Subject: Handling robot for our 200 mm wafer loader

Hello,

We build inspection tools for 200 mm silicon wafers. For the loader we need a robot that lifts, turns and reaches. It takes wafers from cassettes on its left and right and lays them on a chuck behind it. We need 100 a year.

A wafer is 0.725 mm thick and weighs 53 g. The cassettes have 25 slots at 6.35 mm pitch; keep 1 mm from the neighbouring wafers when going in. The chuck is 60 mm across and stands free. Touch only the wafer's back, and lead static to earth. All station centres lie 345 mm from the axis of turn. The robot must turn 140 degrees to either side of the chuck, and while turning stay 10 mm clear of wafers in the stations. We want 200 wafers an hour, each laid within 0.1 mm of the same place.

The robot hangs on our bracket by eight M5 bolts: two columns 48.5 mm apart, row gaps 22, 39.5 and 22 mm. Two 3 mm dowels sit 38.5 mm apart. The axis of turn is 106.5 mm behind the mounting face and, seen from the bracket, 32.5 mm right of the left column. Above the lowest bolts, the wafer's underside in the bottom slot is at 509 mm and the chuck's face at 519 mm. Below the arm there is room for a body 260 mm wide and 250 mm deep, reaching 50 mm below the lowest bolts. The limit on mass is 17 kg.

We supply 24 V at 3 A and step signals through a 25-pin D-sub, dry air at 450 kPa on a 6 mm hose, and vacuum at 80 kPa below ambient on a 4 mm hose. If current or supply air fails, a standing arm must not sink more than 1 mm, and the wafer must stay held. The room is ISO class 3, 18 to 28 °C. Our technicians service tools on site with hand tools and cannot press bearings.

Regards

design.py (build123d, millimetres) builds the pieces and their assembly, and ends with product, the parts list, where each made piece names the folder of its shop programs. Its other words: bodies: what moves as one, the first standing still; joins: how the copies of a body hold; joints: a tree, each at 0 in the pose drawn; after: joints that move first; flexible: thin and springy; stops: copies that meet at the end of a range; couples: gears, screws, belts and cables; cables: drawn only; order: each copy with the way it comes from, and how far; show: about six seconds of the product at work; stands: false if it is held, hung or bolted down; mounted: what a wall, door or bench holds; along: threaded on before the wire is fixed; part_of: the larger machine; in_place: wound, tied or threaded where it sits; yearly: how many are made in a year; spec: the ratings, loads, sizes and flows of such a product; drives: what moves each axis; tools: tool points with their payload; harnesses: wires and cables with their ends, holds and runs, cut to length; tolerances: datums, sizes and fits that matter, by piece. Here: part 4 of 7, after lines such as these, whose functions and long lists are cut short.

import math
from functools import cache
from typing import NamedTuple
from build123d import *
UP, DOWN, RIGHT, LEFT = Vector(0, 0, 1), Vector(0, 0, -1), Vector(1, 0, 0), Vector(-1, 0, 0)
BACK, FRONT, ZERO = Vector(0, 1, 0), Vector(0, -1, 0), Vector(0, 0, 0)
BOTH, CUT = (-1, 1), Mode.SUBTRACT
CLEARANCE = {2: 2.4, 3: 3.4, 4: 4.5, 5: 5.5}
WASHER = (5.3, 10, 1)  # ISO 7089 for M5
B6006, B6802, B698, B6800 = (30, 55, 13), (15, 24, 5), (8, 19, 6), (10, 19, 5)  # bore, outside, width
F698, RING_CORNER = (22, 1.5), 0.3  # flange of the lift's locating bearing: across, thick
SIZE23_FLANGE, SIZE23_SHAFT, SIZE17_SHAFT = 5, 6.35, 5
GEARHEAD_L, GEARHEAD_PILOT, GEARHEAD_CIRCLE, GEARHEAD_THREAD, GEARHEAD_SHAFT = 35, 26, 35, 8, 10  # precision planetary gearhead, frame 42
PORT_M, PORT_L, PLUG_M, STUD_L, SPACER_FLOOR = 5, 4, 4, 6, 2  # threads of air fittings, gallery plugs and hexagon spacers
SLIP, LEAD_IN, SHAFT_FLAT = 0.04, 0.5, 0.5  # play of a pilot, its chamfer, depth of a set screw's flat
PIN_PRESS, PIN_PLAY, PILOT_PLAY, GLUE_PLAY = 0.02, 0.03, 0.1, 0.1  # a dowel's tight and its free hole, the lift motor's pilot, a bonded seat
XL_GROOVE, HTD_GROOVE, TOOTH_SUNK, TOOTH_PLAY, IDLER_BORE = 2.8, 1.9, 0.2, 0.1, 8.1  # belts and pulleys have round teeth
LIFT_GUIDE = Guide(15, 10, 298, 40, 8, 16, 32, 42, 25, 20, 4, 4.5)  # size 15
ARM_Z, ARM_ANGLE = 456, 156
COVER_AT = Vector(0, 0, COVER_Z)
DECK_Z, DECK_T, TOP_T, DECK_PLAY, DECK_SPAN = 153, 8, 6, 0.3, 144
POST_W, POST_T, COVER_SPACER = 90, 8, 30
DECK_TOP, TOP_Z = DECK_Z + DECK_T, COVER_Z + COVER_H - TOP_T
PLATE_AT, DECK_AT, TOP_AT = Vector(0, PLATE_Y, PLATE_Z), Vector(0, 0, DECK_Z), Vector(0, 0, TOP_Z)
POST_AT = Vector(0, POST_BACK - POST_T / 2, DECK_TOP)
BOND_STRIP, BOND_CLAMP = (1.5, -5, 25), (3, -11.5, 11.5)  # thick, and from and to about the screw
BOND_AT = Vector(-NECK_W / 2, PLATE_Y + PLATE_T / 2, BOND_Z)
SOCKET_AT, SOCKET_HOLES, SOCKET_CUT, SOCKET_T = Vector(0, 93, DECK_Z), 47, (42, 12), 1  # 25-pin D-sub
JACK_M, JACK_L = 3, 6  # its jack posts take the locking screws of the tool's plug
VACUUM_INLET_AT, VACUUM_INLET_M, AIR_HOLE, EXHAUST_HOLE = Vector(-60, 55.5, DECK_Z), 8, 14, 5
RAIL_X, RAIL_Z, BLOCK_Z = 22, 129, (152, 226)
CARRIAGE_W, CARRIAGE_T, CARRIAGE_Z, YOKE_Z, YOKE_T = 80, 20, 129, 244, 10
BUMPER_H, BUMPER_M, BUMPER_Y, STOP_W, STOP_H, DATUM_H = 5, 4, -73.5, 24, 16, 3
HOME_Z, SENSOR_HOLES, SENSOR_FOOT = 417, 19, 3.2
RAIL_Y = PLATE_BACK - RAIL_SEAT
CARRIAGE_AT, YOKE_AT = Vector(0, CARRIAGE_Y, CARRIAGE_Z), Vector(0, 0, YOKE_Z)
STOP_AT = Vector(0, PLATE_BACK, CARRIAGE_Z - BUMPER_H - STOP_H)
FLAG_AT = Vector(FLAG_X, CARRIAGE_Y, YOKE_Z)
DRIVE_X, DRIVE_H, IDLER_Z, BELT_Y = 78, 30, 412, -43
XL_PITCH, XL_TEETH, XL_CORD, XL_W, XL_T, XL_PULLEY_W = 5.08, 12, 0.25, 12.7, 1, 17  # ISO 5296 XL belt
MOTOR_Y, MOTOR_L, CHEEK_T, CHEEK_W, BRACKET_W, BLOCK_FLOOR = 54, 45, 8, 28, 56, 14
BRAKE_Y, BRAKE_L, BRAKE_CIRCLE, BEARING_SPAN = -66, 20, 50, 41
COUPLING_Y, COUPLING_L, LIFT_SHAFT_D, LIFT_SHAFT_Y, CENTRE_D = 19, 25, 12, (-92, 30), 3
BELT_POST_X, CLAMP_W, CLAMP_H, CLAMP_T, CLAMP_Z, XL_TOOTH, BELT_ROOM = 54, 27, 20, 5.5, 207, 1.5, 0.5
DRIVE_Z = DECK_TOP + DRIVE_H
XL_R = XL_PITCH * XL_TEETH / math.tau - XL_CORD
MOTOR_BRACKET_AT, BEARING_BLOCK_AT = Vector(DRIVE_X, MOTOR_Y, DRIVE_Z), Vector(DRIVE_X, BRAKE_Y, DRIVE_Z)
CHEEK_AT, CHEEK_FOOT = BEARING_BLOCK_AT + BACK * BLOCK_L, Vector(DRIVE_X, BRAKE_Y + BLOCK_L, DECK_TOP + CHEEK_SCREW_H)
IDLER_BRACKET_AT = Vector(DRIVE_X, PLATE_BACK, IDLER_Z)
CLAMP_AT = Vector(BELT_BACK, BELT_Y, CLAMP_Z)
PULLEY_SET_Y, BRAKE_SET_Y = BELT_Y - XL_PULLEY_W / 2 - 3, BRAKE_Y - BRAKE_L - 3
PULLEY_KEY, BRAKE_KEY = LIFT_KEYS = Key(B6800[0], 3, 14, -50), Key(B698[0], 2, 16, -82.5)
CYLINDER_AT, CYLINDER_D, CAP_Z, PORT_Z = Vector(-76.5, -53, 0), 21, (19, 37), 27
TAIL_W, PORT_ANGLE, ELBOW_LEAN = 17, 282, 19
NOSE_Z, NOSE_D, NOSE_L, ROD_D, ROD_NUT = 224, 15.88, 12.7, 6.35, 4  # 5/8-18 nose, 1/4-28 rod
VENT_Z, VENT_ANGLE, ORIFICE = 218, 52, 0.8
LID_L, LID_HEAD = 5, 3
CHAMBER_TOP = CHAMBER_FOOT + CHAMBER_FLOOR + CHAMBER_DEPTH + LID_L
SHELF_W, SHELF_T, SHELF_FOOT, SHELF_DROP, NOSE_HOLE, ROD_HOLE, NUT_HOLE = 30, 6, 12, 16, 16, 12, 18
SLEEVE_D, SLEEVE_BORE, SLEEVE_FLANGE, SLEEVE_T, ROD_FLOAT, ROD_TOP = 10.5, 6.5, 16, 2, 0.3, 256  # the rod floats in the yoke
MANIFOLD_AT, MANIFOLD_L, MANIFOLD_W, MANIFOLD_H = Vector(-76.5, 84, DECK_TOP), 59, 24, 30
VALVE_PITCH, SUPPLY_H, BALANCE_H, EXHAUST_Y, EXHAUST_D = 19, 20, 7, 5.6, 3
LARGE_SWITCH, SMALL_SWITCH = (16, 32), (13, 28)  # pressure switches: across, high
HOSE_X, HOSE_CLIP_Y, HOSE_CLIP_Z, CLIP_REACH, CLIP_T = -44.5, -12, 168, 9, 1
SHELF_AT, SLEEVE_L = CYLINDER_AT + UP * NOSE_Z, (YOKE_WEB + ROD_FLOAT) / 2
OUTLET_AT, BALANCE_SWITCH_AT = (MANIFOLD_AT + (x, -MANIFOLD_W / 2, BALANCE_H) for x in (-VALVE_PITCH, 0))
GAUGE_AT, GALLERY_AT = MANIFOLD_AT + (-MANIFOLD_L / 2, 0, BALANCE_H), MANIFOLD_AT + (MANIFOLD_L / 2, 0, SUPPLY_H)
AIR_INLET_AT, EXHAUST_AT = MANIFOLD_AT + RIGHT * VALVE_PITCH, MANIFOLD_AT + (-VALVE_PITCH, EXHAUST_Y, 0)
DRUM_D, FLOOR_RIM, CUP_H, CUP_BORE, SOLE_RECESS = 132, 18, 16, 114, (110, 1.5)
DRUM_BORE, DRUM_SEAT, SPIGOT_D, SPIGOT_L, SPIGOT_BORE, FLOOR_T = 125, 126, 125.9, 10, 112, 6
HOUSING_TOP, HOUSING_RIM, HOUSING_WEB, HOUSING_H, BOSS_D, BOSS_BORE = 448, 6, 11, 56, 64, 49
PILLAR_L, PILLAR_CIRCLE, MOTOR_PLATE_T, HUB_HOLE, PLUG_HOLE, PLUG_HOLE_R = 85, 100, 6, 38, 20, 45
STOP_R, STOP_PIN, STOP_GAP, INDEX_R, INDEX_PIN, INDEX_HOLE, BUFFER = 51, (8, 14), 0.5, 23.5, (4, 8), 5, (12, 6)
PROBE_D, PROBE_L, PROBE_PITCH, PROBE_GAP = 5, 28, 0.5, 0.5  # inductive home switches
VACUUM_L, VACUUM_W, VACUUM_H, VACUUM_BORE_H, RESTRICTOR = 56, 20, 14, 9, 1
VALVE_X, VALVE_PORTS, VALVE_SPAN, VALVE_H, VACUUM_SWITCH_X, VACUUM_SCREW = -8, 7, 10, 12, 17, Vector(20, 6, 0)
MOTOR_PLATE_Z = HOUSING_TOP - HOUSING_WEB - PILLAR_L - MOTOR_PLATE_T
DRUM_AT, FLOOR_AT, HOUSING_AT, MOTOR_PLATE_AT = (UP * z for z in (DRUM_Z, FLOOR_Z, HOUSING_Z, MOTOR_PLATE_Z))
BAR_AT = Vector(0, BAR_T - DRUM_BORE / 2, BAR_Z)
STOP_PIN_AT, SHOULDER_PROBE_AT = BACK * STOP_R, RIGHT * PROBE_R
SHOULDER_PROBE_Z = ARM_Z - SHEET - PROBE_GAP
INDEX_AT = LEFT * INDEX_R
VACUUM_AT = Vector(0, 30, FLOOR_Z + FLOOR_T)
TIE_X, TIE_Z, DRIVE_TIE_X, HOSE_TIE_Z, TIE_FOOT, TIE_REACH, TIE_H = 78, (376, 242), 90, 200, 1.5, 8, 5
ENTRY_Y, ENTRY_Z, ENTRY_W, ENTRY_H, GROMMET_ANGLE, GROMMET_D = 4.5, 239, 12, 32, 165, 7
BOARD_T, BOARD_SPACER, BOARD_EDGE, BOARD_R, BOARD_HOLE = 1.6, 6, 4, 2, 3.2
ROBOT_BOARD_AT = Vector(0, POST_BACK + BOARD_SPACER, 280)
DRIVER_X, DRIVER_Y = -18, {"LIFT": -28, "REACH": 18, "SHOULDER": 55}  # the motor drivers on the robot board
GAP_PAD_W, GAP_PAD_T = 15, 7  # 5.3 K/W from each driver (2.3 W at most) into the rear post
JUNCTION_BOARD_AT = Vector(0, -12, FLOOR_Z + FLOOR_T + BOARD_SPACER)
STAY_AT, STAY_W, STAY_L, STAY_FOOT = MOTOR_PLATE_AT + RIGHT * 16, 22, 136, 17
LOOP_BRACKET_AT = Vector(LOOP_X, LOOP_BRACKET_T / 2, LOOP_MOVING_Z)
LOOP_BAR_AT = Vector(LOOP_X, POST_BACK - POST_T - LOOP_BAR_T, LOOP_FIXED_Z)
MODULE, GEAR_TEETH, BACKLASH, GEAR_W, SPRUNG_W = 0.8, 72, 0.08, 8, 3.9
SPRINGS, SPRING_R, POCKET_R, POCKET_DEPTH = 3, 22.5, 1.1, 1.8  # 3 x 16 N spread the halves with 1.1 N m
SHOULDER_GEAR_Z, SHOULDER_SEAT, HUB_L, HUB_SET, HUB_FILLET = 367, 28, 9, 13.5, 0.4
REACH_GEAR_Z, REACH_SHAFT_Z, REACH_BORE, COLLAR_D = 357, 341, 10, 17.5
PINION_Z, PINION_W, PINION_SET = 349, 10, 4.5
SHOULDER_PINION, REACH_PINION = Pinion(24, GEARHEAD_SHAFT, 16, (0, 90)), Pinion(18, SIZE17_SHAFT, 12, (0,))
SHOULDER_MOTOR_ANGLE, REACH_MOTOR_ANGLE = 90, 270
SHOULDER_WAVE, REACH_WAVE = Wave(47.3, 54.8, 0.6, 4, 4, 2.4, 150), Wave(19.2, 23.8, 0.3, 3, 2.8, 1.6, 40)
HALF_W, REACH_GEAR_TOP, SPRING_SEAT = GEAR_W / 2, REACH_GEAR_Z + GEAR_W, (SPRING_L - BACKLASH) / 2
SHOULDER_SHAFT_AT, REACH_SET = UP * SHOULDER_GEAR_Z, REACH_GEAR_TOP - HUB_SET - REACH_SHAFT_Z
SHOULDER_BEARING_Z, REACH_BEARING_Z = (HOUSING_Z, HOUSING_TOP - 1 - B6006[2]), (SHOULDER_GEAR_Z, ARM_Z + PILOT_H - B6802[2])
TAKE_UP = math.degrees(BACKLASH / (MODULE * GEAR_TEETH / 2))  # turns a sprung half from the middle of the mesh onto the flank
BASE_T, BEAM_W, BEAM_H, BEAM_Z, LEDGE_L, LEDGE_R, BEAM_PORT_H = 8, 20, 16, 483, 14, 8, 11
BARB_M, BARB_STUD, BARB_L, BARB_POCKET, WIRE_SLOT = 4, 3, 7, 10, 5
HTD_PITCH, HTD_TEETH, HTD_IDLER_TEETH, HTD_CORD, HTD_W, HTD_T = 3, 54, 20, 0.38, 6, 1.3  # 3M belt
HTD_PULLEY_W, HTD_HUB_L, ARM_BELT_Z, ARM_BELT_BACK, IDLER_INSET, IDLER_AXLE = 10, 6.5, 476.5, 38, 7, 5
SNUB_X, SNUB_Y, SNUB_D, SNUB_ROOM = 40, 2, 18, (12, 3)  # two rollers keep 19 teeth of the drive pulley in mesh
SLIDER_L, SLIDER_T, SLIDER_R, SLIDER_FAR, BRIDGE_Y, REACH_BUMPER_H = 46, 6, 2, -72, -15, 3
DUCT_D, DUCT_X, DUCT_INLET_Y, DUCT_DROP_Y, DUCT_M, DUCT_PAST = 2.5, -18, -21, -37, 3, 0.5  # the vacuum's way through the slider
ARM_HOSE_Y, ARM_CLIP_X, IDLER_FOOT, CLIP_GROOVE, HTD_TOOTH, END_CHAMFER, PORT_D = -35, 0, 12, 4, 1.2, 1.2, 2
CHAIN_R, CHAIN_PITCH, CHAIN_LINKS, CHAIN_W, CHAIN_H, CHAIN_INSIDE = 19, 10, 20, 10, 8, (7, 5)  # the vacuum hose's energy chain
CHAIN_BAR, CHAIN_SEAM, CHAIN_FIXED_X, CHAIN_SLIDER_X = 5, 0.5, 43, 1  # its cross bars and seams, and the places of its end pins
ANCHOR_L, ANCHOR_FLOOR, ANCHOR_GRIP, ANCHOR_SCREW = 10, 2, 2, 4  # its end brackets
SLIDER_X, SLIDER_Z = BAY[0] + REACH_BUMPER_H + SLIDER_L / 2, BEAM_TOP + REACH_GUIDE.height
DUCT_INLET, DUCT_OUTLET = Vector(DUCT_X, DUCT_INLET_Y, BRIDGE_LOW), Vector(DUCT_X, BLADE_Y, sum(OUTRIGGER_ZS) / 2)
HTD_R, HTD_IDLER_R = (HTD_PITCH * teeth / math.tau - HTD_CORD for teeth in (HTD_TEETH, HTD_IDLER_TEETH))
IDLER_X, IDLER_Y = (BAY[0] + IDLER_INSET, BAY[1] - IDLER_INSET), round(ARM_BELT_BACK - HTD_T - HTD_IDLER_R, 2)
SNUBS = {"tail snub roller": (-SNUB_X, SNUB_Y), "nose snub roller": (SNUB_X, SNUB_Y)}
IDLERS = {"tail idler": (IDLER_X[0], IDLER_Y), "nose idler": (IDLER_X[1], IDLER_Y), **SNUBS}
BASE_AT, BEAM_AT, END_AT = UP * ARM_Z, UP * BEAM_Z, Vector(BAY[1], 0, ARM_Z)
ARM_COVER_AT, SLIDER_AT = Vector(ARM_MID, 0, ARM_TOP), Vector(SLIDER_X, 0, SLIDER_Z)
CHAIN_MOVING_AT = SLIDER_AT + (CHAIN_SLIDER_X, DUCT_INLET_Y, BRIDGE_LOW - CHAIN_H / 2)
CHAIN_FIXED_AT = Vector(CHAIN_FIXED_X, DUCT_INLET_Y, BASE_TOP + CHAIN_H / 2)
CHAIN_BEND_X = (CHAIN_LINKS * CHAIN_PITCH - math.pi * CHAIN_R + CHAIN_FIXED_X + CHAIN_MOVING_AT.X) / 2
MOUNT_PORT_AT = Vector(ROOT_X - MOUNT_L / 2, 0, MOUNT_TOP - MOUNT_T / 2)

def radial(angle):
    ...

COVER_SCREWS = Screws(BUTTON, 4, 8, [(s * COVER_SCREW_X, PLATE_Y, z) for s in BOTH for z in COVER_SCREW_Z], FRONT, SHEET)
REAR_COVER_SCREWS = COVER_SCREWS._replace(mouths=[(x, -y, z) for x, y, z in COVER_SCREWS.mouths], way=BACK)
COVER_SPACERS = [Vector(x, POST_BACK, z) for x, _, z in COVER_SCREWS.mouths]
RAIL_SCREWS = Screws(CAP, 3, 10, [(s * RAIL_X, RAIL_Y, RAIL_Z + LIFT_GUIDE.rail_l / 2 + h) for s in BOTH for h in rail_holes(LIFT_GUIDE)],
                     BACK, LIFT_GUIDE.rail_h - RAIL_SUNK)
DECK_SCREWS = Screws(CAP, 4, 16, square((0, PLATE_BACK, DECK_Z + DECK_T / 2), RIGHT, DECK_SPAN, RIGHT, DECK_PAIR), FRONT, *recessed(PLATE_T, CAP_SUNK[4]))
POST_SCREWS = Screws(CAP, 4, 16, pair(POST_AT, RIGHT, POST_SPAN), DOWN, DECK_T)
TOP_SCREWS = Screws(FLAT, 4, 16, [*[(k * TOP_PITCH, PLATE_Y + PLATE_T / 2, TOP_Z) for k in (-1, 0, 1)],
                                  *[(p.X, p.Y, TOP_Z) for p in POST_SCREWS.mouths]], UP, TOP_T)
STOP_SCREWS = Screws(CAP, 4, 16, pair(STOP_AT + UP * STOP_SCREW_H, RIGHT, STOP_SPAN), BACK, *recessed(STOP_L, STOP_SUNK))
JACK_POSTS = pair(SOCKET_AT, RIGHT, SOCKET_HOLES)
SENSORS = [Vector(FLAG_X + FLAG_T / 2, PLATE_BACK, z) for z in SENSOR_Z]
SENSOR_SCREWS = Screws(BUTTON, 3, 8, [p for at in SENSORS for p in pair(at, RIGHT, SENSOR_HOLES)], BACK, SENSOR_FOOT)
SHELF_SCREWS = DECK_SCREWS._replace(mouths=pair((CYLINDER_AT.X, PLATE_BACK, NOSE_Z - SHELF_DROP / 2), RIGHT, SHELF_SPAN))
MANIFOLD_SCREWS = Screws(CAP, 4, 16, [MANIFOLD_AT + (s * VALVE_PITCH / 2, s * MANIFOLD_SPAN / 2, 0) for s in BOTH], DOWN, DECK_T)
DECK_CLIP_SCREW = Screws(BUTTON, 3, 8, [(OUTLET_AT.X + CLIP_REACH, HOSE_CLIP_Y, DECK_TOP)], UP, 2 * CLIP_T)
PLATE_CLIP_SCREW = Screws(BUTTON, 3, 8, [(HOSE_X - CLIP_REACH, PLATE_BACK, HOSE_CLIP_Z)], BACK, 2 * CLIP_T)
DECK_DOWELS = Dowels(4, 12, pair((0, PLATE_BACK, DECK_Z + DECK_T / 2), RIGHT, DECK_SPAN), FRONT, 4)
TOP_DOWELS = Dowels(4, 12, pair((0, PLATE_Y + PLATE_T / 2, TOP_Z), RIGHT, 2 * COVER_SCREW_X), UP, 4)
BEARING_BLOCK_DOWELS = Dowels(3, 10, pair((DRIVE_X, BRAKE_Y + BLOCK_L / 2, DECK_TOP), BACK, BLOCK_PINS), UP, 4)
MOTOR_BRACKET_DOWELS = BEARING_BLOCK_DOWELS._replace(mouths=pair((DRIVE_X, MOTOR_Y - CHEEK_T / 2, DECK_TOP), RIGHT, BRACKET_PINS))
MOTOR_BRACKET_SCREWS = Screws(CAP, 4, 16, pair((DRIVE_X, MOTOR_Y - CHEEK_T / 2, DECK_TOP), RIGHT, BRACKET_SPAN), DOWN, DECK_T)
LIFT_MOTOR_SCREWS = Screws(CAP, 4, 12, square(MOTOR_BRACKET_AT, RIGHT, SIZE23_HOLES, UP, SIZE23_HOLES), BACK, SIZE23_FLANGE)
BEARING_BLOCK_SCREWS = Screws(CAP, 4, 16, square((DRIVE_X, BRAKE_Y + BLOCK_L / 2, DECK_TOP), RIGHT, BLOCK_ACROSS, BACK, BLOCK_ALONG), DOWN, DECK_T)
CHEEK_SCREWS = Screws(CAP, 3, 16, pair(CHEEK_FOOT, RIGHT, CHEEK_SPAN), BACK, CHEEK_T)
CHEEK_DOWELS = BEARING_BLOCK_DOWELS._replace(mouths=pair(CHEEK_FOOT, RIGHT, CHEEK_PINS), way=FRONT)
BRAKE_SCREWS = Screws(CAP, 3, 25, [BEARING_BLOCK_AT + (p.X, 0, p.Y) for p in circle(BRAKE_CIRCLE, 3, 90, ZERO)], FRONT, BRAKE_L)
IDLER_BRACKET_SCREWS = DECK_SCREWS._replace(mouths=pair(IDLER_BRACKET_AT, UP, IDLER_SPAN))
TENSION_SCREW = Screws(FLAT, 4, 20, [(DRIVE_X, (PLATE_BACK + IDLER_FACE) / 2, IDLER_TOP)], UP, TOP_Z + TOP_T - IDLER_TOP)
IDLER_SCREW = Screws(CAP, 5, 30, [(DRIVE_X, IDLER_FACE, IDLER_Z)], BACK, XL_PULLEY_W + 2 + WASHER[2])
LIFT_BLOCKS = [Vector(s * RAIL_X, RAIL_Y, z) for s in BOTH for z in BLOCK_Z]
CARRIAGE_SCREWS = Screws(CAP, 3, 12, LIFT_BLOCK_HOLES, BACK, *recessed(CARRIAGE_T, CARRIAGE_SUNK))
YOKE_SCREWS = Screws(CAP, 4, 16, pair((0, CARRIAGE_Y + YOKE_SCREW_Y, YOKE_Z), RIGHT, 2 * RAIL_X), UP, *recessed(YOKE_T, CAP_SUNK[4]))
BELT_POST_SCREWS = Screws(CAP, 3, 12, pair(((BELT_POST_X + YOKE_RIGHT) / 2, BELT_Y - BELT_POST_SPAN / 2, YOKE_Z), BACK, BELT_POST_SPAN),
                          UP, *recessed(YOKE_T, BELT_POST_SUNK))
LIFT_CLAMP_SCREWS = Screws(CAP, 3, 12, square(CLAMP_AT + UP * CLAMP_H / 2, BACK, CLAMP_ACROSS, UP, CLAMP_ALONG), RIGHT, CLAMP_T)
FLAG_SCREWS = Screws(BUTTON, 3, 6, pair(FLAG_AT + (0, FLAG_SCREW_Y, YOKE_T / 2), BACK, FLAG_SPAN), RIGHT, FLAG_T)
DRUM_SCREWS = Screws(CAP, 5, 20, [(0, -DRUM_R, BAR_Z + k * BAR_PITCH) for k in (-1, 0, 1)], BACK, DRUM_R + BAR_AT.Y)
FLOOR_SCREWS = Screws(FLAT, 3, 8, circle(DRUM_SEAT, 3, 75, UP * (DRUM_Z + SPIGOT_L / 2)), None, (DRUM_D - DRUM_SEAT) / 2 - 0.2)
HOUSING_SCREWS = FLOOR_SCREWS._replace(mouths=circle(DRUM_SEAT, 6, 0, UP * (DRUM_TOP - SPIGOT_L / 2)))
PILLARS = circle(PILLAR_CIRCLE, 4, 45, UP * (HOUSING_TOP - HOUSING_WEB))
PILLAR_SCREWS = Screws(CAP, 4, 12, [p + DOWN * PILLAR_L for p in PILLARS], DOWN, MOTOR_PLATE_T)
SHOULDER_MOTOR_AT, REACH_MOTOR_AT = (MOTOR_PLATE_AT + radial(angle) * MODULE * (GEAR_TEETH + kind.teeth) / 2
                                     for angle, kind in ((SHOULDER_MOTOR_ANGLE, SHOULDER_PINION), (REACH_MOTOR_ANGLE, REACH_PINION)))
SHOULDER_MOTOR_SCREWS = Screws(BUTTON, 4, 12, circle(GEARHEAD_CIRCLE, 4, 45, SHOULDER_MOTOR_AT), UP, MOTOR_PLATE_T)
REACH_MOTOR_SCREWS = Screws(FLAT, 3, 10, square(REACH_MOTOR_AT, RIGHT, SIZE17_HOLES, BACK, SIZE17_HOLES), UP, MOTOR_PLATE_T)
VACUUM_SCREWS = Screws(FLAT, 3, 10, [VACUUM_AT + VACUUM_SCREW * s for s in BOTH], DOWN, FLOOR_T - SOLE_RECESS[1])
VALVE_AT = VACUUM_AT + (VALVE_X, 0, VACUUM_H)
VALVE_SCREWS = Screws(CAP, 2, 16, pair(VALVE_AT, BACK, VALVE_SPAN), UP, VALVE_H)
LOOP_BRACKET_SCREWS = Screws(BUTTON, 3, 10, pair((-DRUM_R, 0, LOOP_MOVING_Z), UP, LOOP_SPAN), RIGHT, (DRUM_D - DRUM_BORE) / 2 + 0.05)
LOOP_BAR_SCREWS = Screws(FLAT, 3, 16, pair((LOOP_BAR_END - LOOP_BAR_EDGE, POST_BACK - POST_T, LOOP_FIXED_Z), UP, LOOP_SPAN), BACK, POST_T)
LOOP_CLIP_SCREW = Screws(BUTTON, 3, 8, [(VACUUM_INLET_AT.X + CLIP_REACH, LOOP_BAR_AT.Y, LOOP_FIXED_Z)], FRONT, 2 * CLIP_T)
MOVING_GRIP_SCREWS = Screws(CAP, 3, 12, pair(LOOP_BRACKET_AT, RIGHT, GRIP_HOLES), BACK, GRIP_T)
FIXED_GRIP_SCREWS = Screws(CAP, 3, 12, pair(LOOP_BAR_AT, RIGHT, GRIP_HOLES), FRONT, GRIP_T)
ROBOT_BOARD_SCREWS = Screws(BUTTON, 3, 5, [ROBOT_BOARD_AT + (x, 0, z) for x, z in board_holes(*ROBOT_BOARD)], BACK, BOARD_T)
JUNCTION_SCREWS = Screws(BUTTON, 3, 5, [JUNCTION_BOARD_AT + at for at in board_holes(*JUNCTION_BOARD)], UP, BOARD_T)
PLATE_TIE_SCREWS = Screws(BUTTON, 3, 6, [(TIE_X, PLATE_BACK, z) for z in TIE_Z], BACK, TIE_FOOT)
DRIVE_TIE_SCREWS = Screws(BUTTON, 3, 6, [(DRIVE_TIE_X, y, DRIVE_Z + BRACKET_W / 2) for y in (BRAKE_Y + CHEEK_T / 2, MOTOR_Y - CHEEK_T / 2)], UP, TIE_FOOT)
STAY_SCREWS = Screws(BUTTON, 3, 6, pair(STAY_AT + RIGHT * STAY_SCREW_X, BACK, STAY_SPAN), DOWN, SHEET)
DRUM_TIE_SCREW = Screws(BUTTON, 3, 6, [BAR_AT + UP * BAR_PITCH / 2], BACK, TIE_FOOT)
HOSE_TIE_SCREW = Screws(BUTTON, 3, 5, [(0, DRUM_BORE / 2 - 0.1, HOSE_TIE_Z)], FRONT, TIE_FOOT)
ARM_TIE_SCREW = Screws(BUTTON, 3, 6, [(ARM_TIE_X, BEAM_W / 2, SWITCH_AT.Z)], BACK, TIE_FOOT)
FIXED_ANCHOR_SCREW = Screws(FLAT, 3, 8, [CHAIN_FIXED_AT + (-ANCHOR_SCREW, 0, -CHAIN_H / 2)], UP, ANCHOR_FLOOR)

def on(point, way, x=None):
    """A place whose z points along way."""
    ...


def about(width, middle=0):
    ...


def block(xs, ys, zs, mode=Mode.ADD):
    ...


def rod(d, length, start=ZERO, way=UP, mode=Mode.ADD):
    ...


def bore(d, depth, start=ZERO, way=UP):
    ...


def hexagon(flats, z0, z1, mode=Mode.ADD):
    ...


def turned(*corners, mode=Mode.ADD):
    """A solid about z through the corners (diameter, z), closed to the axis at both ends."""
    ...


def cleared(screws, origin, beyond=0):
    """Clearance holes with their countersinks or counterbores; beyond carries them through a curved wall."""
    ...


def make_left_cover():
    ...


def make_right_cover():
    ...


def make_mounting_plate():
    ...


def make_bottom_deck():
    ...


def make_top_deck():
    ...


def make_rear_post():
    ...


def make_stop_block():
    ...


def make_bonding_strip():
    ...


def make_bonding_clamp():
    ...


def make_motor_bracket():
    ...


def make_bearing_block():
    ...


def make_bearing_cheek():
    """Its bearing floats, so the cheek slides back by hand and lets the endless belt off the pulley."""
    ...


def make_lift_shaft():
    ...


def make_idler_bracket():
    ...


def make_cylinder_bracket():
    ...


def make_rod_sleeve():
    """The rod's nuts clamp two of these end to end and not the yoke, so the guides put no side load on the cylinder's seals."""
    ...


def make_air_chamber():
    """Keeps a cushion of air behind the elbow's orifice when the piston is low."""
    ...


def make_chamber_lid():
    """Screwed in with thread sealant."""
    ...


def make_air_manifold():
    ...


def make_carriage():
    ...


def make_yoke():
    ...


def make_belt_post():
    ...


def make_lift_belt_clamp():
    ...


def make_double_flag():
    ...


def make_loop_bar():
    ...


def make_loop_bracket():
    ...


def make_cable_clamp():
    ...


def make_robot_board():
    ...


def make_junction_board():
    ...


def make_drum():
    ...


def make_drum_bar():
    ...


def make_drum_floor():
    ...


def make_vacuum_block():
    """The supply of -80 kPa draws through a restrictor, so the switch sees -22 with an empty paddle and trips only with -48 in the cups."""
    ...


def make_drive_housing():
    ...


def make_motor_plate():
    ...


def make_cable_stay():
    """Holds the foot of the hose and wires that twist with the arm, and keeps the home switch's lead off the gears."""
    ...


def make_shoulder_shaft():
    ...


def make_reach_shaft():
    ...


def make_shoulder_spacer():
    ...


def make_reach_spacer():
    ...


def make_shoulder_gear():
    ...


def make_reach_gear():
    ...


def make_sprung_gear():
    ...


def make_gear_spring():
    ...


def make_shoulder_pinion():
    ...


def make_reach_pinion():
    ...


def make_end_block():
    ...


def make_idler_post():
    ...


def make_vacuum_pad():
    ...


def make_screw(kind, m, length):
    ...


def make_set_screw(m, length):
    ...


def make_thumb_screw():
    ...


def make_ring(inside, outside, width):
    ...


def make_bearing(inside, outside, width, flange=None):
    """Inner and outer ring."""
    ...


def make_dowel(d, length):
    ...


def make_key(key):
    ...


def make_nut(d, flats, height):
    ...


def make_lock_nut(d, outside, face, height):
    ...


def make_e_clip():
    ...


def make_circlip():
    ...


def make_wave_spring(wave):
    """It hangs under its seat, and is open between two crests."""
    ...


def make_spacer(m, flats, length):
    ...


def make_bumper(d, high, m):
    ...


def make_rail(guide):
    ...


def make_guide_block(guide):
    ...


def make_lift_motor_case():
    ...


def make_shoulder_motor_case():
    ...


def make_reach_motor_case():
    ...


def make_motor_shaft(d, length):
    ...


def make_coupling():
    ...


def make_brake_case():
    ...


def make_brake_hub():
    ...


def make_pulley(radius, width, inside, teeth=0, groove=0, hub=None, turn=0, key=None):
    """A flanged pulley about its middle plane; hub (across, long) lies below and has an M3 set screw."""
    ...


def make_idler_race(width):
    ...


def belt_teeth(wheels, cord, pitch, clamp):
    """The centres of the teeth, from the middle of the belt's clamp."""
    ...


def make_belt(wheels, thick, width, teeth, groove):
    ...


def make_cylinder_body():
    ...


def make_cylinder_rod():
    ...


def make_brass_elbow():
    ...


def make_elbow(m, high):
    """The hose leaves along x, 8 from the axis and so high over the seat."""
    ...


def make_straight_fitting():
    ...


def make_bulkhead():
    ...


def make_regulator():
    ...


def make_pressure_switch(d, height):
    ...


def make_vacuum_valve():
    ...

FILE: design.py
def make_barb():
    with BuildPart() as part:
        turned((2.4, -BARB_L), (3, -4.5), (2.6, -4.5), (2.6, 0), (BARB_M, 0), (BARB_M, BARB_STUD))
        hexagon(6, -2, 0)
        bore(PORT_D, BARB_L + BARB_STUD, DOWN * BARB_L)
    return part.part


def make_gauge_plug():
    with BuildPart() as part:
        hexagon(8, 0, 3)
        rod(PORT_M, PORT_L, ZERO, DOWN)
    return part.part


def make_slot_sensor():
    with BuildPart() as part:
        with BuildSketch():
            SlotCenterToCenter(SENSOR_HOLES, 6.4)
            with GridLocations(SENSOR_HOLES, 0, 2, 1):
                Circle(1.6, mode=CUT)
        extrude(amount=SENSOR_FOOT)
        block(about(12.5), about(6.4), (0, 10.8))
        block(about(3.2), about(6.4), (SENSOR_FOOT, 10.8), CUT)
    return part.part


def make_probe():
    with BuildPart() as part:
        turned((3.5, -PROBE_L), (3.5, -25), (PROBE_D, -25), (PROBE_D, 0))
    return part.part


def make_socket():
    with BuildPart() as part:
        with BuildSketch():
            RectangleRounded(53, 12.5, 1)
            with GridLocations(SOCKET_HOLES, 0, 2, 1):
                Circle(1.6, mode=CUT)
        extrude(amount=-SOCKET_T)
        with BuildSketch(Plane.XY.offset(-7)) as shell:
            Trapezoid(40, 9, 80)
            fillet(shell.vertices(), 2.5)
        extrude(amount=7 + DECK_T)
        with BuildSketch(Plane.XY.offset(-7)) as mouth:
            Trapezoid(39, 8.2, 80)
            fillet(mouth.vertices(), 2.1)
            for side, pins in ((-1, 13), (1, 12)):
                with Locations((0, side * 1.42)), GridLocations(2.77, 0, pins, 1):
                    Circle(0.5, mode=CUT)
        extrude(amount=5.5, mode=CUT)
    return part.part


def make_gap_pad():
    """As it lies squeezed between post and board."""
    with BuildPart() as part:
        block(about(GAP_PAD_W), (-BOARD_SPACER, 0), about(GAP_PAD_W))
    return part.part


def make_grommet():
    with BuildPart() as part:
        turned((10, -3.5), (10, -2), (GROMMET_D, -2), (GROMMET_D, 2), (10, 2), (10, 3.5))
        bore(4, 7, DOWN * 3.5)
    return part.part


def make_tie_mount():
    """About its screw; the bundle runs along y over the bridge."""
    with BuildPart() as part:
        block((-4, TIE_REACH), about(7.6), (0, TIE_FOOT))
        block(about(5, TIE_REACH), about(7.6), (0, TIE_H))
        block(about(5, TIE_REACH), about(4), (TIE_FOOT, TIE_H - 1.5), CUT)
        bore(CLEARANCE[3], TIE_FOOT)
    return part.part


def make_hose_clip(d):
    """A P-clip about its screw; the hose runs along y."""
    middle = (CLIP_REACH, -4, d / 2 + CLIP_T)
    with BuildPart() as part:
        block((-4, CLIP_REACH), about(8), (0, 2 * CLIP_T))
        rod(d + 2 * CLIP_T, 8, middle, BACK)
        bore(d, 8, middle, BACK)
        bore(CLEARANCE[3], 2 * CLIP_T)
    return part.part


def make_energy_chain():
    """About its fixed end pin, as it lies with the paddle drawn in."""
    moving, bend = CHAIN_MOVING_AT.X - CHAIN_FIXED_X, CHAIN_BEND_X - CHAIN_FIXED_X
    with BuildLine(Plane.XZ) as middle:
        Line((0, 0), (bend, 0))
        CenterArc((bend, CHAIN_R), CHAIN_R, -90, 180)
        Line((bend, 2 * CHAIN_R), (moving, 2 * CHAIN_R))
    path = middle.wire()
    pins = [on(path @ (k / CHAIN_LINKS), path % (k / CHAIN_LINKS), BACK) for k in range(CHAIN_LINKS + 1)]
    with BuildPart() as part:
        with BuildSketch(Plane.YZ):
            Rectangle(CHAIN_W, CHAIN_H)
            Rectangle(*CHAIN_INSIDE, mode=CUT)
        sweep(path=path)
        with Locations(*pins):  # open between the cross bars
            Box(CHAIN_INSIDE[0], 2 * CHAIN_H, CHAIN_PITCH - CHAIN_BAR, mode=CUT)
        with Locations(*pins[1:-1]), GridLocations(CHAIN_W, 0, 2, 1):
            Box(2 * CHAIN_SEAM, 2 * CHAIN_H, CHAIN_SEAM, mode=CUT)
    return part.part


def make_chain_bracket():
    """About the chain's end pin; its far wall grips the hose."""
    floor = ANCHOR_FLOOR - CHAIN_H / 2
    with BuildPart() as part:
        block((-ANCHOR_L, 0), about(CHAIN_W), about(CHAIN_H))
        block((ANCHOR_GRIP - ANCHOR_L, 0), about(CHAIN_INSIDE[0]), (floor, CHAIN_H), CUT)
        bore(3, ANCHOR_L, ZERO, LEFT)
        cleared(FIXED_ANCHOR_SCREW, CHAIN_FIXED_AT)
    return part.part


# ================================================================ places
ARM = Rot(0, 0, ARM_ANGLE)


def arm_point(x, y, z):
    return (ARM * Pos(x, y, z)).position


def fitted(screws, frame=Location()):
    screw = make_screw(screws.kind, screws.m, screws.length)
    return [frame * on(mouth + way * screws.grip, way) * screw for mouth, way in screws.axes()]


def pressed(dowels):
    pin = make_dowel(dowels.d, dowels.length)
    return [on(mouth + dowels.way * dowels.proud, -dowels.way) * pin for mouth in dowels.mouths]


def on_lift_shaft(y, way=BACK):
    return on((DRIVE_X, y, DRIVE_Z), way, RIGHT)


def on_flat(shaft, length, z):
    """A set screw of this length whose tip bears on the shaft's flat."""
    return on((shaft / 2 - SHAFT_FLAT + length, 0, z), RIGHT)


def in_mesh(pulley, belt, teeth):
    """The turn that puts the grooves of a pulley in one place on the teeth of a belt in another."""
    x, y, _ = min(((pulley.inverse() * belt * Pos(tooth)).position for tooth in teeth), key=lambda at: at.length)
    return math.degrees(math.atan2(y, x))


def meshed(teeth, motor_angle):
    """The turn of a pinion that puts its teeth in the gaps of a gear that is turned with the arm."""
    turn = motor_angle + 180 + 180 / teeth - (ARM_ANGLE - motor_angle) * GEAR_TEETH / teeth
    return turn % (360 / teeth)


SHOULDER_TURN, REACH_TURN = meshed(SHOULDER_PINION.teeth, SHOULDER_MOTOR_ANGLE), meshed(REACH_PINION.teeth, REACH_MOTOR_ANGLE)
REACH_SHAFT_TURN = ARM_ANGLE % (360 / GEAR_TEETH)
REACH_SHAFT = Rot(0, 0, REACH_SHAFT_TURN)
SHOULDER_ROTOR, REACH_ROTOR = Pos(SHOULDER_MOTOR_AT) * Rot(0, 0, SHOULDER_TURN), Pos(REACH_MOTOR_AT) * Rot(0, 0, REACH_TURN)
PINION_LIFT = PINION_Z - MOTOR_PLATE_Z
SHOULDER_GEAR, REACH_GEAR = GEARS = ARM * Pos(SHOULDER_SHAFT_AT), REACH_SHAFT * on(UP * REACH_GEAR_TOP, DOWN, RIGHT)
SPRING_SEATS = [Rot(0, 0, 360 * k / SPRINGS) * on((SPRING_R, -SPRING_SEAT, HALF_W), BACK) for k in range(SPRINGS)]
TIE_MOUNTS = [*[on(at, way, RIGHT) for screws in (PLATE_TIE_SCREWS, DRIVE_TIE_SCREWS, DRUM_TIE_SCREW) for at, way in screws.axes()],
              on(HOSE_TIE_SCREW.mouths[0], FRONT, UP), ARM * on(ARM_TIE_SCREW.mouths[0], BACK, DOWN)]
HOSE_ENTRY = on(radial(GROMMET_ANGLE) * (DRUM_D + DRUM_BORE) / 4 + UP * ENTRY_Z, radial(GROMMET_ANGLE))
ARM_PULLEY_SET = -(HTD_PULLEY_W + HTD_HUB_L) / 2
AIR_CHAMBER = on(CYLINDER_AT + UP * PORT_Z + radial(PORT_ANGLE) * CYLINDER_D / 2, radial(PORT_ANGLE), UP)
CHAMBER_LID = AIR_CHAMBER * Pos(0, 0, CHAMBER_TOP)
BRASS_ELBOW = CHAMBER_LID * Pos(0, 0, LID_HEAD) * Rot(0, 0, -ELBOW_LEAN)
VENT_ELBOW = on(CYLINDER_AT + UP * VENT_Z + radial(VENT_ANGLE) * CYLINDER_D / 2, radial(VENT_ANGLE), DOWN)
ROD_SLEEVES = [on(CYLINDER_AT + YOKE_AT + (UP - way) * SLEEVE_L, way, RIGHT) for way in (UP, DOWN)]
BLOCK_ELBOWS = [on(VACUUM_AT + (s * VACUUM_L / 2, 0, VACUUM_BORE_H), RIGHT * s, UP) for s in BOTH]
BEAM_ELBOW = ARM * on(BEAM_AT + (0, -BEAM_W / 2, BEAM_PORT_H), FRONT, LEFT)
CHAIN_ENDS = [ARM * on(CHAIN_FIXED_AT, UP, RIGHT), ARM * on(CHAIN_MOVING_AT, DOWN, RIGHT)]
CHAIN_ELBOW = ARM * on(SLIDER_AT + DUCT_INLET, DOWN, RIGHT)
SLIDER_ELBOWS = [ARM * on(SLIDER_AT + DUCT_OUTLET, FRONT, UP), ARM * on(MOUNT_PORT_AT, LEFT, FRONT)]

if __name__ == "__main__":
    lift_rail, lift_block = make_rail(LIFT_GUIDE), make_guide_block(LIFT_GUIDE)
    brake_inner, brake_outer = make_bearing(*B698, F698)
    pulley_inner, pulley_outer = make_bearing(*B6800)
    shoulder_inner, shoulder_outer = make_bearing(*B6006)
    reach_inner, reach_outer = make_bearing(*B6802)
    shoulder_bearings = [Pos(0, 0, z) for z in SHOULDER_BEARING_Z]
    reach_bearings = [Pos(0, 0, z) for z in REACH_BEARING_Z]
    lift_belt, lift_pulley, lift_idler = on_lift_shaft(BELT_Y, FRONT), on_lift_shaft(BELT_Y), on((DRIVE_X, BELT_Y, IDLER_Z), BACK, RIGHT)
    lift_wheels = [(0, 0, XL_R), (0, IDLER_Z - DRIVE_Z, XL_R)]

    lift_teeth = belt_teeth(lift_wheels, XL_CORD, XL_PITCH, (-XL_R, CLAMP_Z + CLAMP_H / 2 - DRIVE_Z))
    arm_belt, arm_pulley = ARM * Pos(0, 0, ARM_BELT_Z), REACH_SHAFT * Pos(0, 0, ARM_BELT_Z)
    arm_idlers = [arm_belt * Pos(x, y) for x, y in IDLERS.values()]
    tail_snub, nose_snub = [(x, y, -SNUB_D / 2 - HTD_T) for x, y in SNUBS.values()]
    arm_wheels = [(0, 0, HTD_R), nose_snub, *[(x, IDLER_Y, HTD_IDLER_R) for x in reversed(IDLER_X)], tail_snub]
    arm_teeth = belt_teeth(arm_wheels, HTD_CORD, HTD_PITCH, (SLIDER_X, ARM_BELT_BACK))
    lift_bumper, reach_bumper = make_bumper(12, BUMPER_H, BUMPER_M), make_bumper(8, REACH_BUMPER_H, 3)
    rod_sleeve, rod_nut = make_rod_sleeve(), make_nut(ROD_D, 11, ROD_NUT)
    cable_clamp, end_block, vacuum_clip = make_cable_clamp(), make_end_block(), make_hose_clip(4)
    board_spacer, cover_spacer, pillar = make_spacer(3, 5.5, BOARD_SPACER), make_spacer(4, 7, COVER_SPACER), make_spacer(4, 8, PILLAR_L)
    elbow, fitting, hose_clip, slot_sensor = make_elbow(PORT_M, PORT_M), make_straight_fitting(), make_hose_clip(6), make_slot_sensor()
    probe, probe_nut, stop_pin, regulator = make_probe(), make_nut(PROBE_D, 7, 2.5), make_dowel(*STOP_PIN), make_regulator()
    arm_idler, arm_race = make_pulley(HTD_IDLER_R, HTD_PULLEY_W, IDLER_BORE, HTD_IDLER_TEETH, HTD_GROOVE), make_idler_race(HTD_PULLEY_W)
    snub_roller, snub_race = make_pulley(SNUB_D / 2, HTD_PULLEY_W, IDLER_BORE), make_idler_race(HTD_PULLEY_W)
    idler_post, e_clip, pad, tie_mount, chain_bracket = make_idler_post(), make_e_clip(), make_vacuum_pad(), make_tie_mount(), make_chain_bracket()
    hub_screw, gear_screw, gallery_plug, small_elbow = make_set_screw(3, 4), make_set_screw(4, 5), make_set_screw(PLUG_M, 4), make_elbow(DUCT_M, DUCT_M)
    sprung_gear, gear_spring, circlip, index_pin, gap_pad = make_sprung_gear(), make_gear_spring(), make_circlip(), make_dowel(*INDEX_PIN), make_gap_pad()

    assembly = Compound(children=[
        Pos(PLATE_AT) * make_mounting_plate(),  # Mounting plate-1
        Pos(COVER_AT) * make_left_cover(),  # Left cover-1
        Pos(COVER_AT) * make_right_cover(),  # Right cover-1
        *fitted(COVER_SCREWS),  # Cover screw
        *fitted(REAR_COVER_SCREWS),  # Rear cover screw
        *[on(at, BACK) * cover_spacer for at in COVER_SPACERS],  # Cover spacer
        Pos(DECK_AT) * make_bottom_deck(),  # Bottom deck-1
        *fitted(DECK_SCREWS),  # Deck screw
        Pos(POST_AT) * make_rear_post(),  # Rear post-1
        *fitted(POST_SCREWS),  # Post screw
        Pos(TOP_AT) * make_top_deck(),  # Top deck-1
        *fitted(TOP_SCREWS),  # Top screw
        *pressed(DECK_DOWELS) + pressed(TOP_DOWELS),  # Frame dowel
        Pos(STOP_AT) * make_stop_block(),  # Stop block-1
        *fitted(STOP_SCREWS),  # Stop block screw
        on((0, BUMPER_Y, CARRIAGE_Z - BUMPER_H), UP) * lift_bumper,  # Lift bumper-1
        on((0, BUMPER_Y, TOP_Z), DOWN) * lift_bumper,  # Lift bumper-2
        on(BOND_AT, LEFT, UP) * make_bonding_strip(),  # Bonding strip-1
        on(BOND_AT + LEFT * BOND_STRIP[0], LEFT, UP) * make_bonding_clamp(),  # Bonding clamp-1
        on(BOND_AT + LEFT * (BOND_STRIP[0] + BOND_CLAMP[0]), LEFT) * make_thumb_screw(),  # Bonding screw-1
        Pos(SOCKET_AT) * make_socket(),  # Tool connector-1
        *[on(at + DOWN * SOCKET_T, DOWN) * make_spacer(JACK_M, 5, JACK_L) for at in JACK_POSTS],  # Jack post

        *[on((s * RAIL_X, RAIL_Y, RAIL_Z + LIFT_GUIDE.rail_l / 2), BACK, UP) * lift_rail for s in BOTH],  # Lift rail
        *[on(at, BACK, nipple) * lift_block for at, nipple in zip(LIFT_BLOCKS, (DOWN, UP) * 2)],  # Lift block
        *fitted(RAIL_SCREWS),  # Lift rail screw
        Pos(CARRIAGE_AT) * make_carriage(),  # Carriage-1
        *fitted(CARRIAGE_SCREWS),  # Carriage screw
        Pos(YOKE_AT) * make_yoke(),  # Yoke-1
        *fitted(YOKE_SCREWS),  # Yoke screw
        Pos(CLAMP_AT) * make_belt_post(),  # Belt post-1
        *fitted(BELT_POST_SCREWS),  # Belt post screw
        Pos(CLAMP_AT) * make_lift_belt_clamp(),  # Lift belt clamp-1
        *fitted(LIFT_CLAMP_SCREWS),  # Lift clamp screw
        Pos(FLAG_AT) * make_double_flag(),  # Double flag-1
        *fitted(FLAG_SCREWS),  # Flag screw
        on(SENSORS[0], BACK, RIGHT) * slot_sensor,  # Home sensor-1
        on(SENSORS[1], BACK, RIGHT) * slot_sensor,  # Down sensor-1
        *fitted(SENSOR_SCREWS),  # Sensor screw

        Pos(MOTOR_BRACKET_AT) * make_motor_bracket(),  # Motor bracket-1
        *fitted(MOTOR_BRACKET_SCREWS),  # Motor bracket screw
        on_lift_shaft(MOTOR_Y, FRONT) * make_lift_motor_case(),  # Lift motor case-1
        on_lift_shaft(MOTOR_Y, FRONT) * make_motor_shaft(SIZE23_SHAFT, 20.6),  # Lift motor shaft-1
        *fitted(LIFT_MOTOR_SCREWS),  # Lift motor screw
        on_lift_shaft(COUPLING_Y) * make_coupling(),  # Coupling-1
        on_lift_shaft(LIFT_SHAFT_Y[0]) * make_lift_shaft(),  # Lift shaft-1
        Pos(BEARING_BLOCK_AT) * make_bearing_block(),  # Bearing block-1
        *fitted(BEARING_BLOCK_SCREWS),  # Bearing block screw
        Pos(CHEEK_AT) * make_bearing_cheek(),  # Bearing cheek-1
        *fitted(CHEEK_SCREWS),  # Cheek screw
        *pressed(BEARING_BLOCK_DOWELS) + pressed(MOTOR_BRACKET_DOWELS) + pressed(CHEEK_DOWELS),  # Drive dowel
        on_lift_shaft(BRAKE_Y) * brake_inner,  # Brake bearing inner-1
        on_lift_shaft(BRAKE_Y) * brake_outer,  # Brake bearing outer-1
        on_lift_shaft(BRAKE_Y + BEARING_SPAN, FRONT) * pulley_inner,  # Lift bearing inner-1
        on_lift_shaft(BRAKE_Y + BEARING_SPAN, FRONT) * pulley_outer,  # Lift bearing outer-1
        lift_pulley * make_pulley(XL_R, XL_PULLEY_W, B6800[0], XL_TEETH, XL_GROOVE, (18, 6), in_mesh(lift_pulley, lift_belt, lift_teeth), PULLEY_KEY),  # Lift pulley-1
        on_lift_shaft(BRAKE_Y, FRONT) * make_brake_case(),  # Brake case-1
        on_lift_shaft(BRAKE_Y, FRONT) * make_brake_hub(),  # Brake hub-1
        *fitted(BRAKE_SCREWS),  # Brake screw
        on_lift_shaft(PULLEY_KEY.y) * Pos(PULLEY_KEY.floor, 0) * make_key(PULLEY_KEY),  # Pulley key-1
        on_lift_shaft(BRAKE_KEY.y) * Pos(BRAKE_KEY.floor, 0) * make_key(BRAKE_KEY),  # Brake key-1
        *[on_lift_shaft(y) * on(RIGHT * (key.top + 4), RIGHT) * hub_screw for y, key in zip((PULLEY_SET_Y, BRAKE_SET_Y), LIFT_KEYS)],  # Hub set screw
        Pos(IDLER_BRACKET_AT) * make_idler_bracket(),  # Idler bracket-1
        *fitted(IDLER_BRACKET_SCREWS),  # Idler bracket screw
        *fitted(TENSION_SCREW),  # Tension screw
        lift_idler * make_pulley(XL_R, XL_PULLEY_W, IDLER_BORE, XL_TEETH, XL_GROOVE, turn=in_mesh(lift_idler, lift_belt, lift_teeth)),  # Lift idler-1
        lift_idler * make_idler_race(XL_PULLEY_W),  # Lift idler race-1
        lift_idler * Pos(0, 0, XL_PULLEY_W / 2 + 1) * make_ring(*WASHER),  # Idler washer-1
        *fitted(IDLER_SCREW),  # Lift idler screw
        lift_belt * make_belt(lift_wheels, XL_T, XL_W, lift_teeth, XL_GROOVE),  # Lift belt-1

        Pos(SHELF_AT) * make_cylinder_bracket(),  # Cylinder bracket-1
        *fitted(SHELF_SCREWS),  # Cylinder bracket screw
        Pos(CYLINDER_AT) * make_cylinder_body(),  # Cylinder body-1
        Pos(CYLINDER_AT) * make_cylinder_rod(),  # Cylinder rod-1
        Pos(SHELF_AT + UP * SHELF_T) * make_nut(NOSE_D, 22, 6),  # Nose nut-1
        *[place * rod_sleeve for place in ROD_SLEEVES],  # Rod sleeve
        *[place * Pos(0, 0, -SLEEVE_T - ROD_NUT) * rod_nut for place in ROD_SLEEVES],  # Rod nut
        AIR_CHAMBER * make_air_chamber(),  # Air chamber-1
        CHAMBER_LID * make_chamber_lid(),  # Chamber lid-1
        BRASS_ELBOW * make_brass_elbow(),  # Brass elbow-1
        *[place * elbow for place in (VENT_ELBOW, BLOCK_ELBOWS[0])],  # Elbow fitting
        *[place * elbow for place in (BLOCK_ELBOWS[1], BEAM_ELBOW)],  # Riser fitting
        Pos(MANIFOLD_AT) * make_air_manifold(),  # Air manifold-1
        *fitted(MANIFOLD_SCREWS),  # Manifold screw
        on(GALLERY_AT, RIGHT) * gallery_plug,  # Gallery plug-1
        on(GAUGE_AT, LEFT, BACK) * make_gauge_plug(),  # Gauge plug-1
        Pos(MANIFOLD_AT + UP * MANIFOLD_H) * regulator,  # Pressure regulator-1
        Pos(MANIFOLD_AT + (-VALVE_PITCH, 0, MANIFOLD_H)) * regulator,  # Descent regulator-1
        Pos(MANIFOLD_AT + (VALVE_PITCH, 0, MANIFOLD_H)) * make_pressure_switch(*LARGE_SWITCH),  # Low air switch-1
        on(BALANCE_SWITCH_AT, FRONT, RIGHT) * make_pressure_switch(*SMALL_SWITCH),  # Balance switch-1
        on(AIR_INLET_AT, DOWN) * fitting,  # Air fitting-1
        on(OUTLET_AT, FRONT, RIGHT) * fitting,  # Air fitting-2
        on(DECK_CLIP_SCREW.mouths[0], UP, LEFT) * hose_clip,  # Hose clip-1
        on(PLATE_CLIP_SCREW.mouths[0], BACK, RIGHT) * hose_clip,  # Hose clip-2
        *fitted(DECK_CLIP_SCREW),  # Deck clip screw
        *fitted(PLATE_CLIP_SCREW),  # Plate clip screw
        Pos(VACUUM_INLET_AT) * make_bulkhead(),  # Vacuum inlet-1

        on(ROBOT_BOARD_AT, BACK, LEFT) * make_robot_board(),  # Robot board-1
        *[on(at - way * BOARD_SPACER, way) * board_spacer for at, way in ROBOT_BOARD_SCREWS.axes()],  # Robot board spacer
        *fitted(ROBOT_BOARD_SCREWS),  # Robot board screw
        *[Pos(ROBOT_BOARD_AT + (-DRIVER_X, 0, y)) * gap_pad for y in DRIVER_Y.values()],  # Gap pad
        Pos(JUNCTION_BOARD_AT) * make_junction_board(),  # Junction board-1
        *[on(at - way * BOARD_SPACER, way) * board_spacer for at, way in JUNCTION_SCREWS.axes()],  # Junction spacer
        *fitted(JUNCTION_SCREWS),  # Junction screw
        Pos(LOOP_BAR_AT) * make_loop_bar(),  # Loop bar-1
        *fitted(LOOP_BAR_SCREWS),  # Loop bar screw
        on(LOOP_CLIP_SCREW.mouths[0], FRONT, LEFT) * vacuum_clip,  # Vacuum clip-1
        *fitted(LOOP_CLIP_SCREW),  # Loop clip screw
        Pos(LOOP_BRACKET_AT) * make_loop_bracket(),  # Loop bracket-1
        *fitted(LOOP_BRACKET_SCREWS),  # Loop bracket screw
        on(LOOP_BAR_AT, FRONT, RIGHT) * cable_clamp,  # Cable clamp-1
        on(LOOP_BRACKET_AT, BACK, RIGHT) * cable_clamp,  # Cable clamp-2
        *fitted(FIXED_GRIP_SCREWS),  # Fixed clamp screw
        *fitted(MOVING_GRIP_SCREWS),  # Moving clamp screw
        *[place * tie_mount for place in TIE_MOUNTS],  # Tie mount
        *fitted(PLATE_TIE_SCREWS),  # Plate tie screw
        *fitted(DRIVE_TIE_SCREWS),  # Drive tie screw
        *fitted(DRUM_TIE_SCREW),  # Drum tie screw
        *fitted(HOSE_TIE_SCREW),  # Hose tie screw

        Pos(DRUM_AT) * make_drum(),  # Drum-1
        HOSE_ENTRY * make_grommet(),  # Hose grommet-1
        Pos(BAR_AT) * make_drum_bar(),  # Drum bar-1
        *fitted(DRUM_SCREWS),  # Drum screw
        Pos(FLOOR_AT) * make_drum_floor(),  # Drum floor-1
        *fitted(FLOOR_SCREWS),  # Floor screw
        Pos(VACUUM_AT) * make_vacuum_block(),  # Vacuum block-1
        *fitted(VACUUM_SCREWS),  # Vacuum block screw
        Pos(VALVE_AT) * make_vacuum_valve(),  # Vacuum valve-1
        *fitted(VALVE_SCREWS),  # Valve screw
        Pos(VACUUM_AT + (VACUUM_SWITCH_X, 0, VACUUM_H)) * make_pressure_switch(*SMALL_SWITCH),  # Vacuum switch-1
        Pos(HOUSING_AT) * make_drive_housing(),  # Drive housing-1
        *fitted(HOUSING_SCREWS),  # Housing screw
        *[on(at, DOWN) * pillar for at in PILLARS],  # Pillar
        Pos(MOTOR_PLATE_AT) * make_motor_plate(),  # Motor plate-1
        *fitted(PILLAR_SCREWS),  # Pillar screw
        Pos(STAY_AT) * make_cable_stay(),  # Cable stay-1
        *fitted(STAY_SCREWS),  # Stay screw
        Pos(STOP_PIN_AT + UP * (HOUSING_TOP - STOP_PIN[1] / 2)) * stop_pin,  # Stop pin-1
        ARM * Pos(-STOP_R, 0, HOUSING_TOP + STOP_GAP) * stop_pin,  # Stop pin-2
        Pos(STOP_PIN_AT + UP * HOUSING_TOP) * make_ring(STOP_PIN[0] + GLUE_PLAY, *BUFFER),  # Stop buffer-1
        Pos(SHOULDER_PROBE_AT + UP * SHOULDER_PROBE_Z) * probe,  # Shoulder home switch-1
        on(SHOULDER_PROBE_AT + UP * (HOUSING_TOP - HOUSING_WEB), DOWN) * probe_nut,  # Switch nut-1

        Pos(SHOULDER_MOTOR_AT) * make_shoulder_motor_case(),  # Shoulder motor case-1
        SHOULDER_ROTOR * make_motor_shaft(GEARHEAD_SHAFT, 25),  # Shoulder motor shaft-1
        *fitted(SHOULDER_MOTOR_SCREWS),  # Shoulder motor screw
        SHOULDER_ROTOR * Pos(0, 0, PINION_LIFT) * make_shoulder_pinion(),  # Shoulder pinion-1
        SHOULDER_ROTOR * on_flat(GEARHEAD_SHAFT, 4, PINION_LIFT + PINION_SET) * hub_screw,  # Pinion set screw-1
        SHOULDER_GEAR * make_shoulder_gear(),  # Shoulder gear-1
        SHOULDER_GEAR * on_flat(SHOULDER_SEAT, 5, HUB_SET) * gear_screw,  # Gear set screw-1
        ARM * Pos(SHOULDER_SHAFT_AT) * make_shoulder_shaft(),  # Shoulder shaft-1
        *[place * shoulder_inner for place in shoulder_bearings],  # Shoulder bearing inner
        *[place * shoulder_outer for place in shoulder_bearings],  # Shoulder bearing outer
        shoulder_bearings[0] * Pos(0, 0, B6006[2]) * make_shoulder_spacer(),  # Shoulder spacer-1
        shoulder_bearings[0] * Pos(0, 0, B6006[2] + SHOULDER_WAVE.work) * make_wave_spring(SHOULDER_WAVE),  # Shoulder wave spring-1
        Pos(HOUSING_AT) * make_lock_nut(B6006[0], 45, 38, 7),  # Shoulder nut-1
        Pos(REACH_MOTOR_AT) * make_reach_motor_case(),  # Reach motor case-1
        REACH_ROTOR * make_motor_shaft(SIZE17_SHAFT, 20),  # Reach motor shaft-1
        *fitted(REACH_MOTOR_SCREWS),  # Reach motor screw
        REACH_ROTOR * Pos(0, 0, PINION_LIFT) * make_reach_pinion(),  # Reach pinion-1
        REACH_ROTOR * on_flat(SIZE17_SHAFT, 4, PINION_LIFT + PINION_SET) * hub_screw,  # Pinion set screw-2
        SHOULDER_ROTOR * on((0, GEARHEAD_SHAFT / 2 + 4, PINION_LIFT + PINION_SET), BACK) * hub_screw,  # Pinion set screw-3
        REACH_GEAR * make_reach_gear(),  # Reach gear-1
        REACH_GEAR * on_flat(B6802[0], 5, HUB_SET) * gear_screw,  # Gear set screw-2
        *[gear * Pos(0, 0, HALF_W) * Rot(0, 0, TAKE_UP) * sprung_gear for gear in GEARS],  # Sprung gear
        *[gear * place * gear_spring for gear in GEARS for place in SPRING_SEATS],  # Gear spring
        *[gear * Pos(0, 0, GEAR_W) * circlip for gear in GEARS],  # Gear circlip
        *[gear * Pos(INDEX_AT) * index_pin for gear in GEARS],  # Index pin
        REACH_SHAFT * Pos(0, 0, REACH_SHAFT_Z) * make_reach_shaft(),  # Reach shaft-1
        *[place * reach_inner for place in reach_bearings],  # Reach bearing inner
        *[place * reach_outer for place in reach_bearings],  # Reach bearing outer
        reach_bearings[0] * Pos(0, 0, B6802[2]) * make_reach_spacer(),  # Reach spacer-1
        reach_bearings[0] * Pos(0, 0, B6802[2] + REACH_WAVE.work) * make_wave_spring(REACH_WAVE),  # Reach wave spring-1
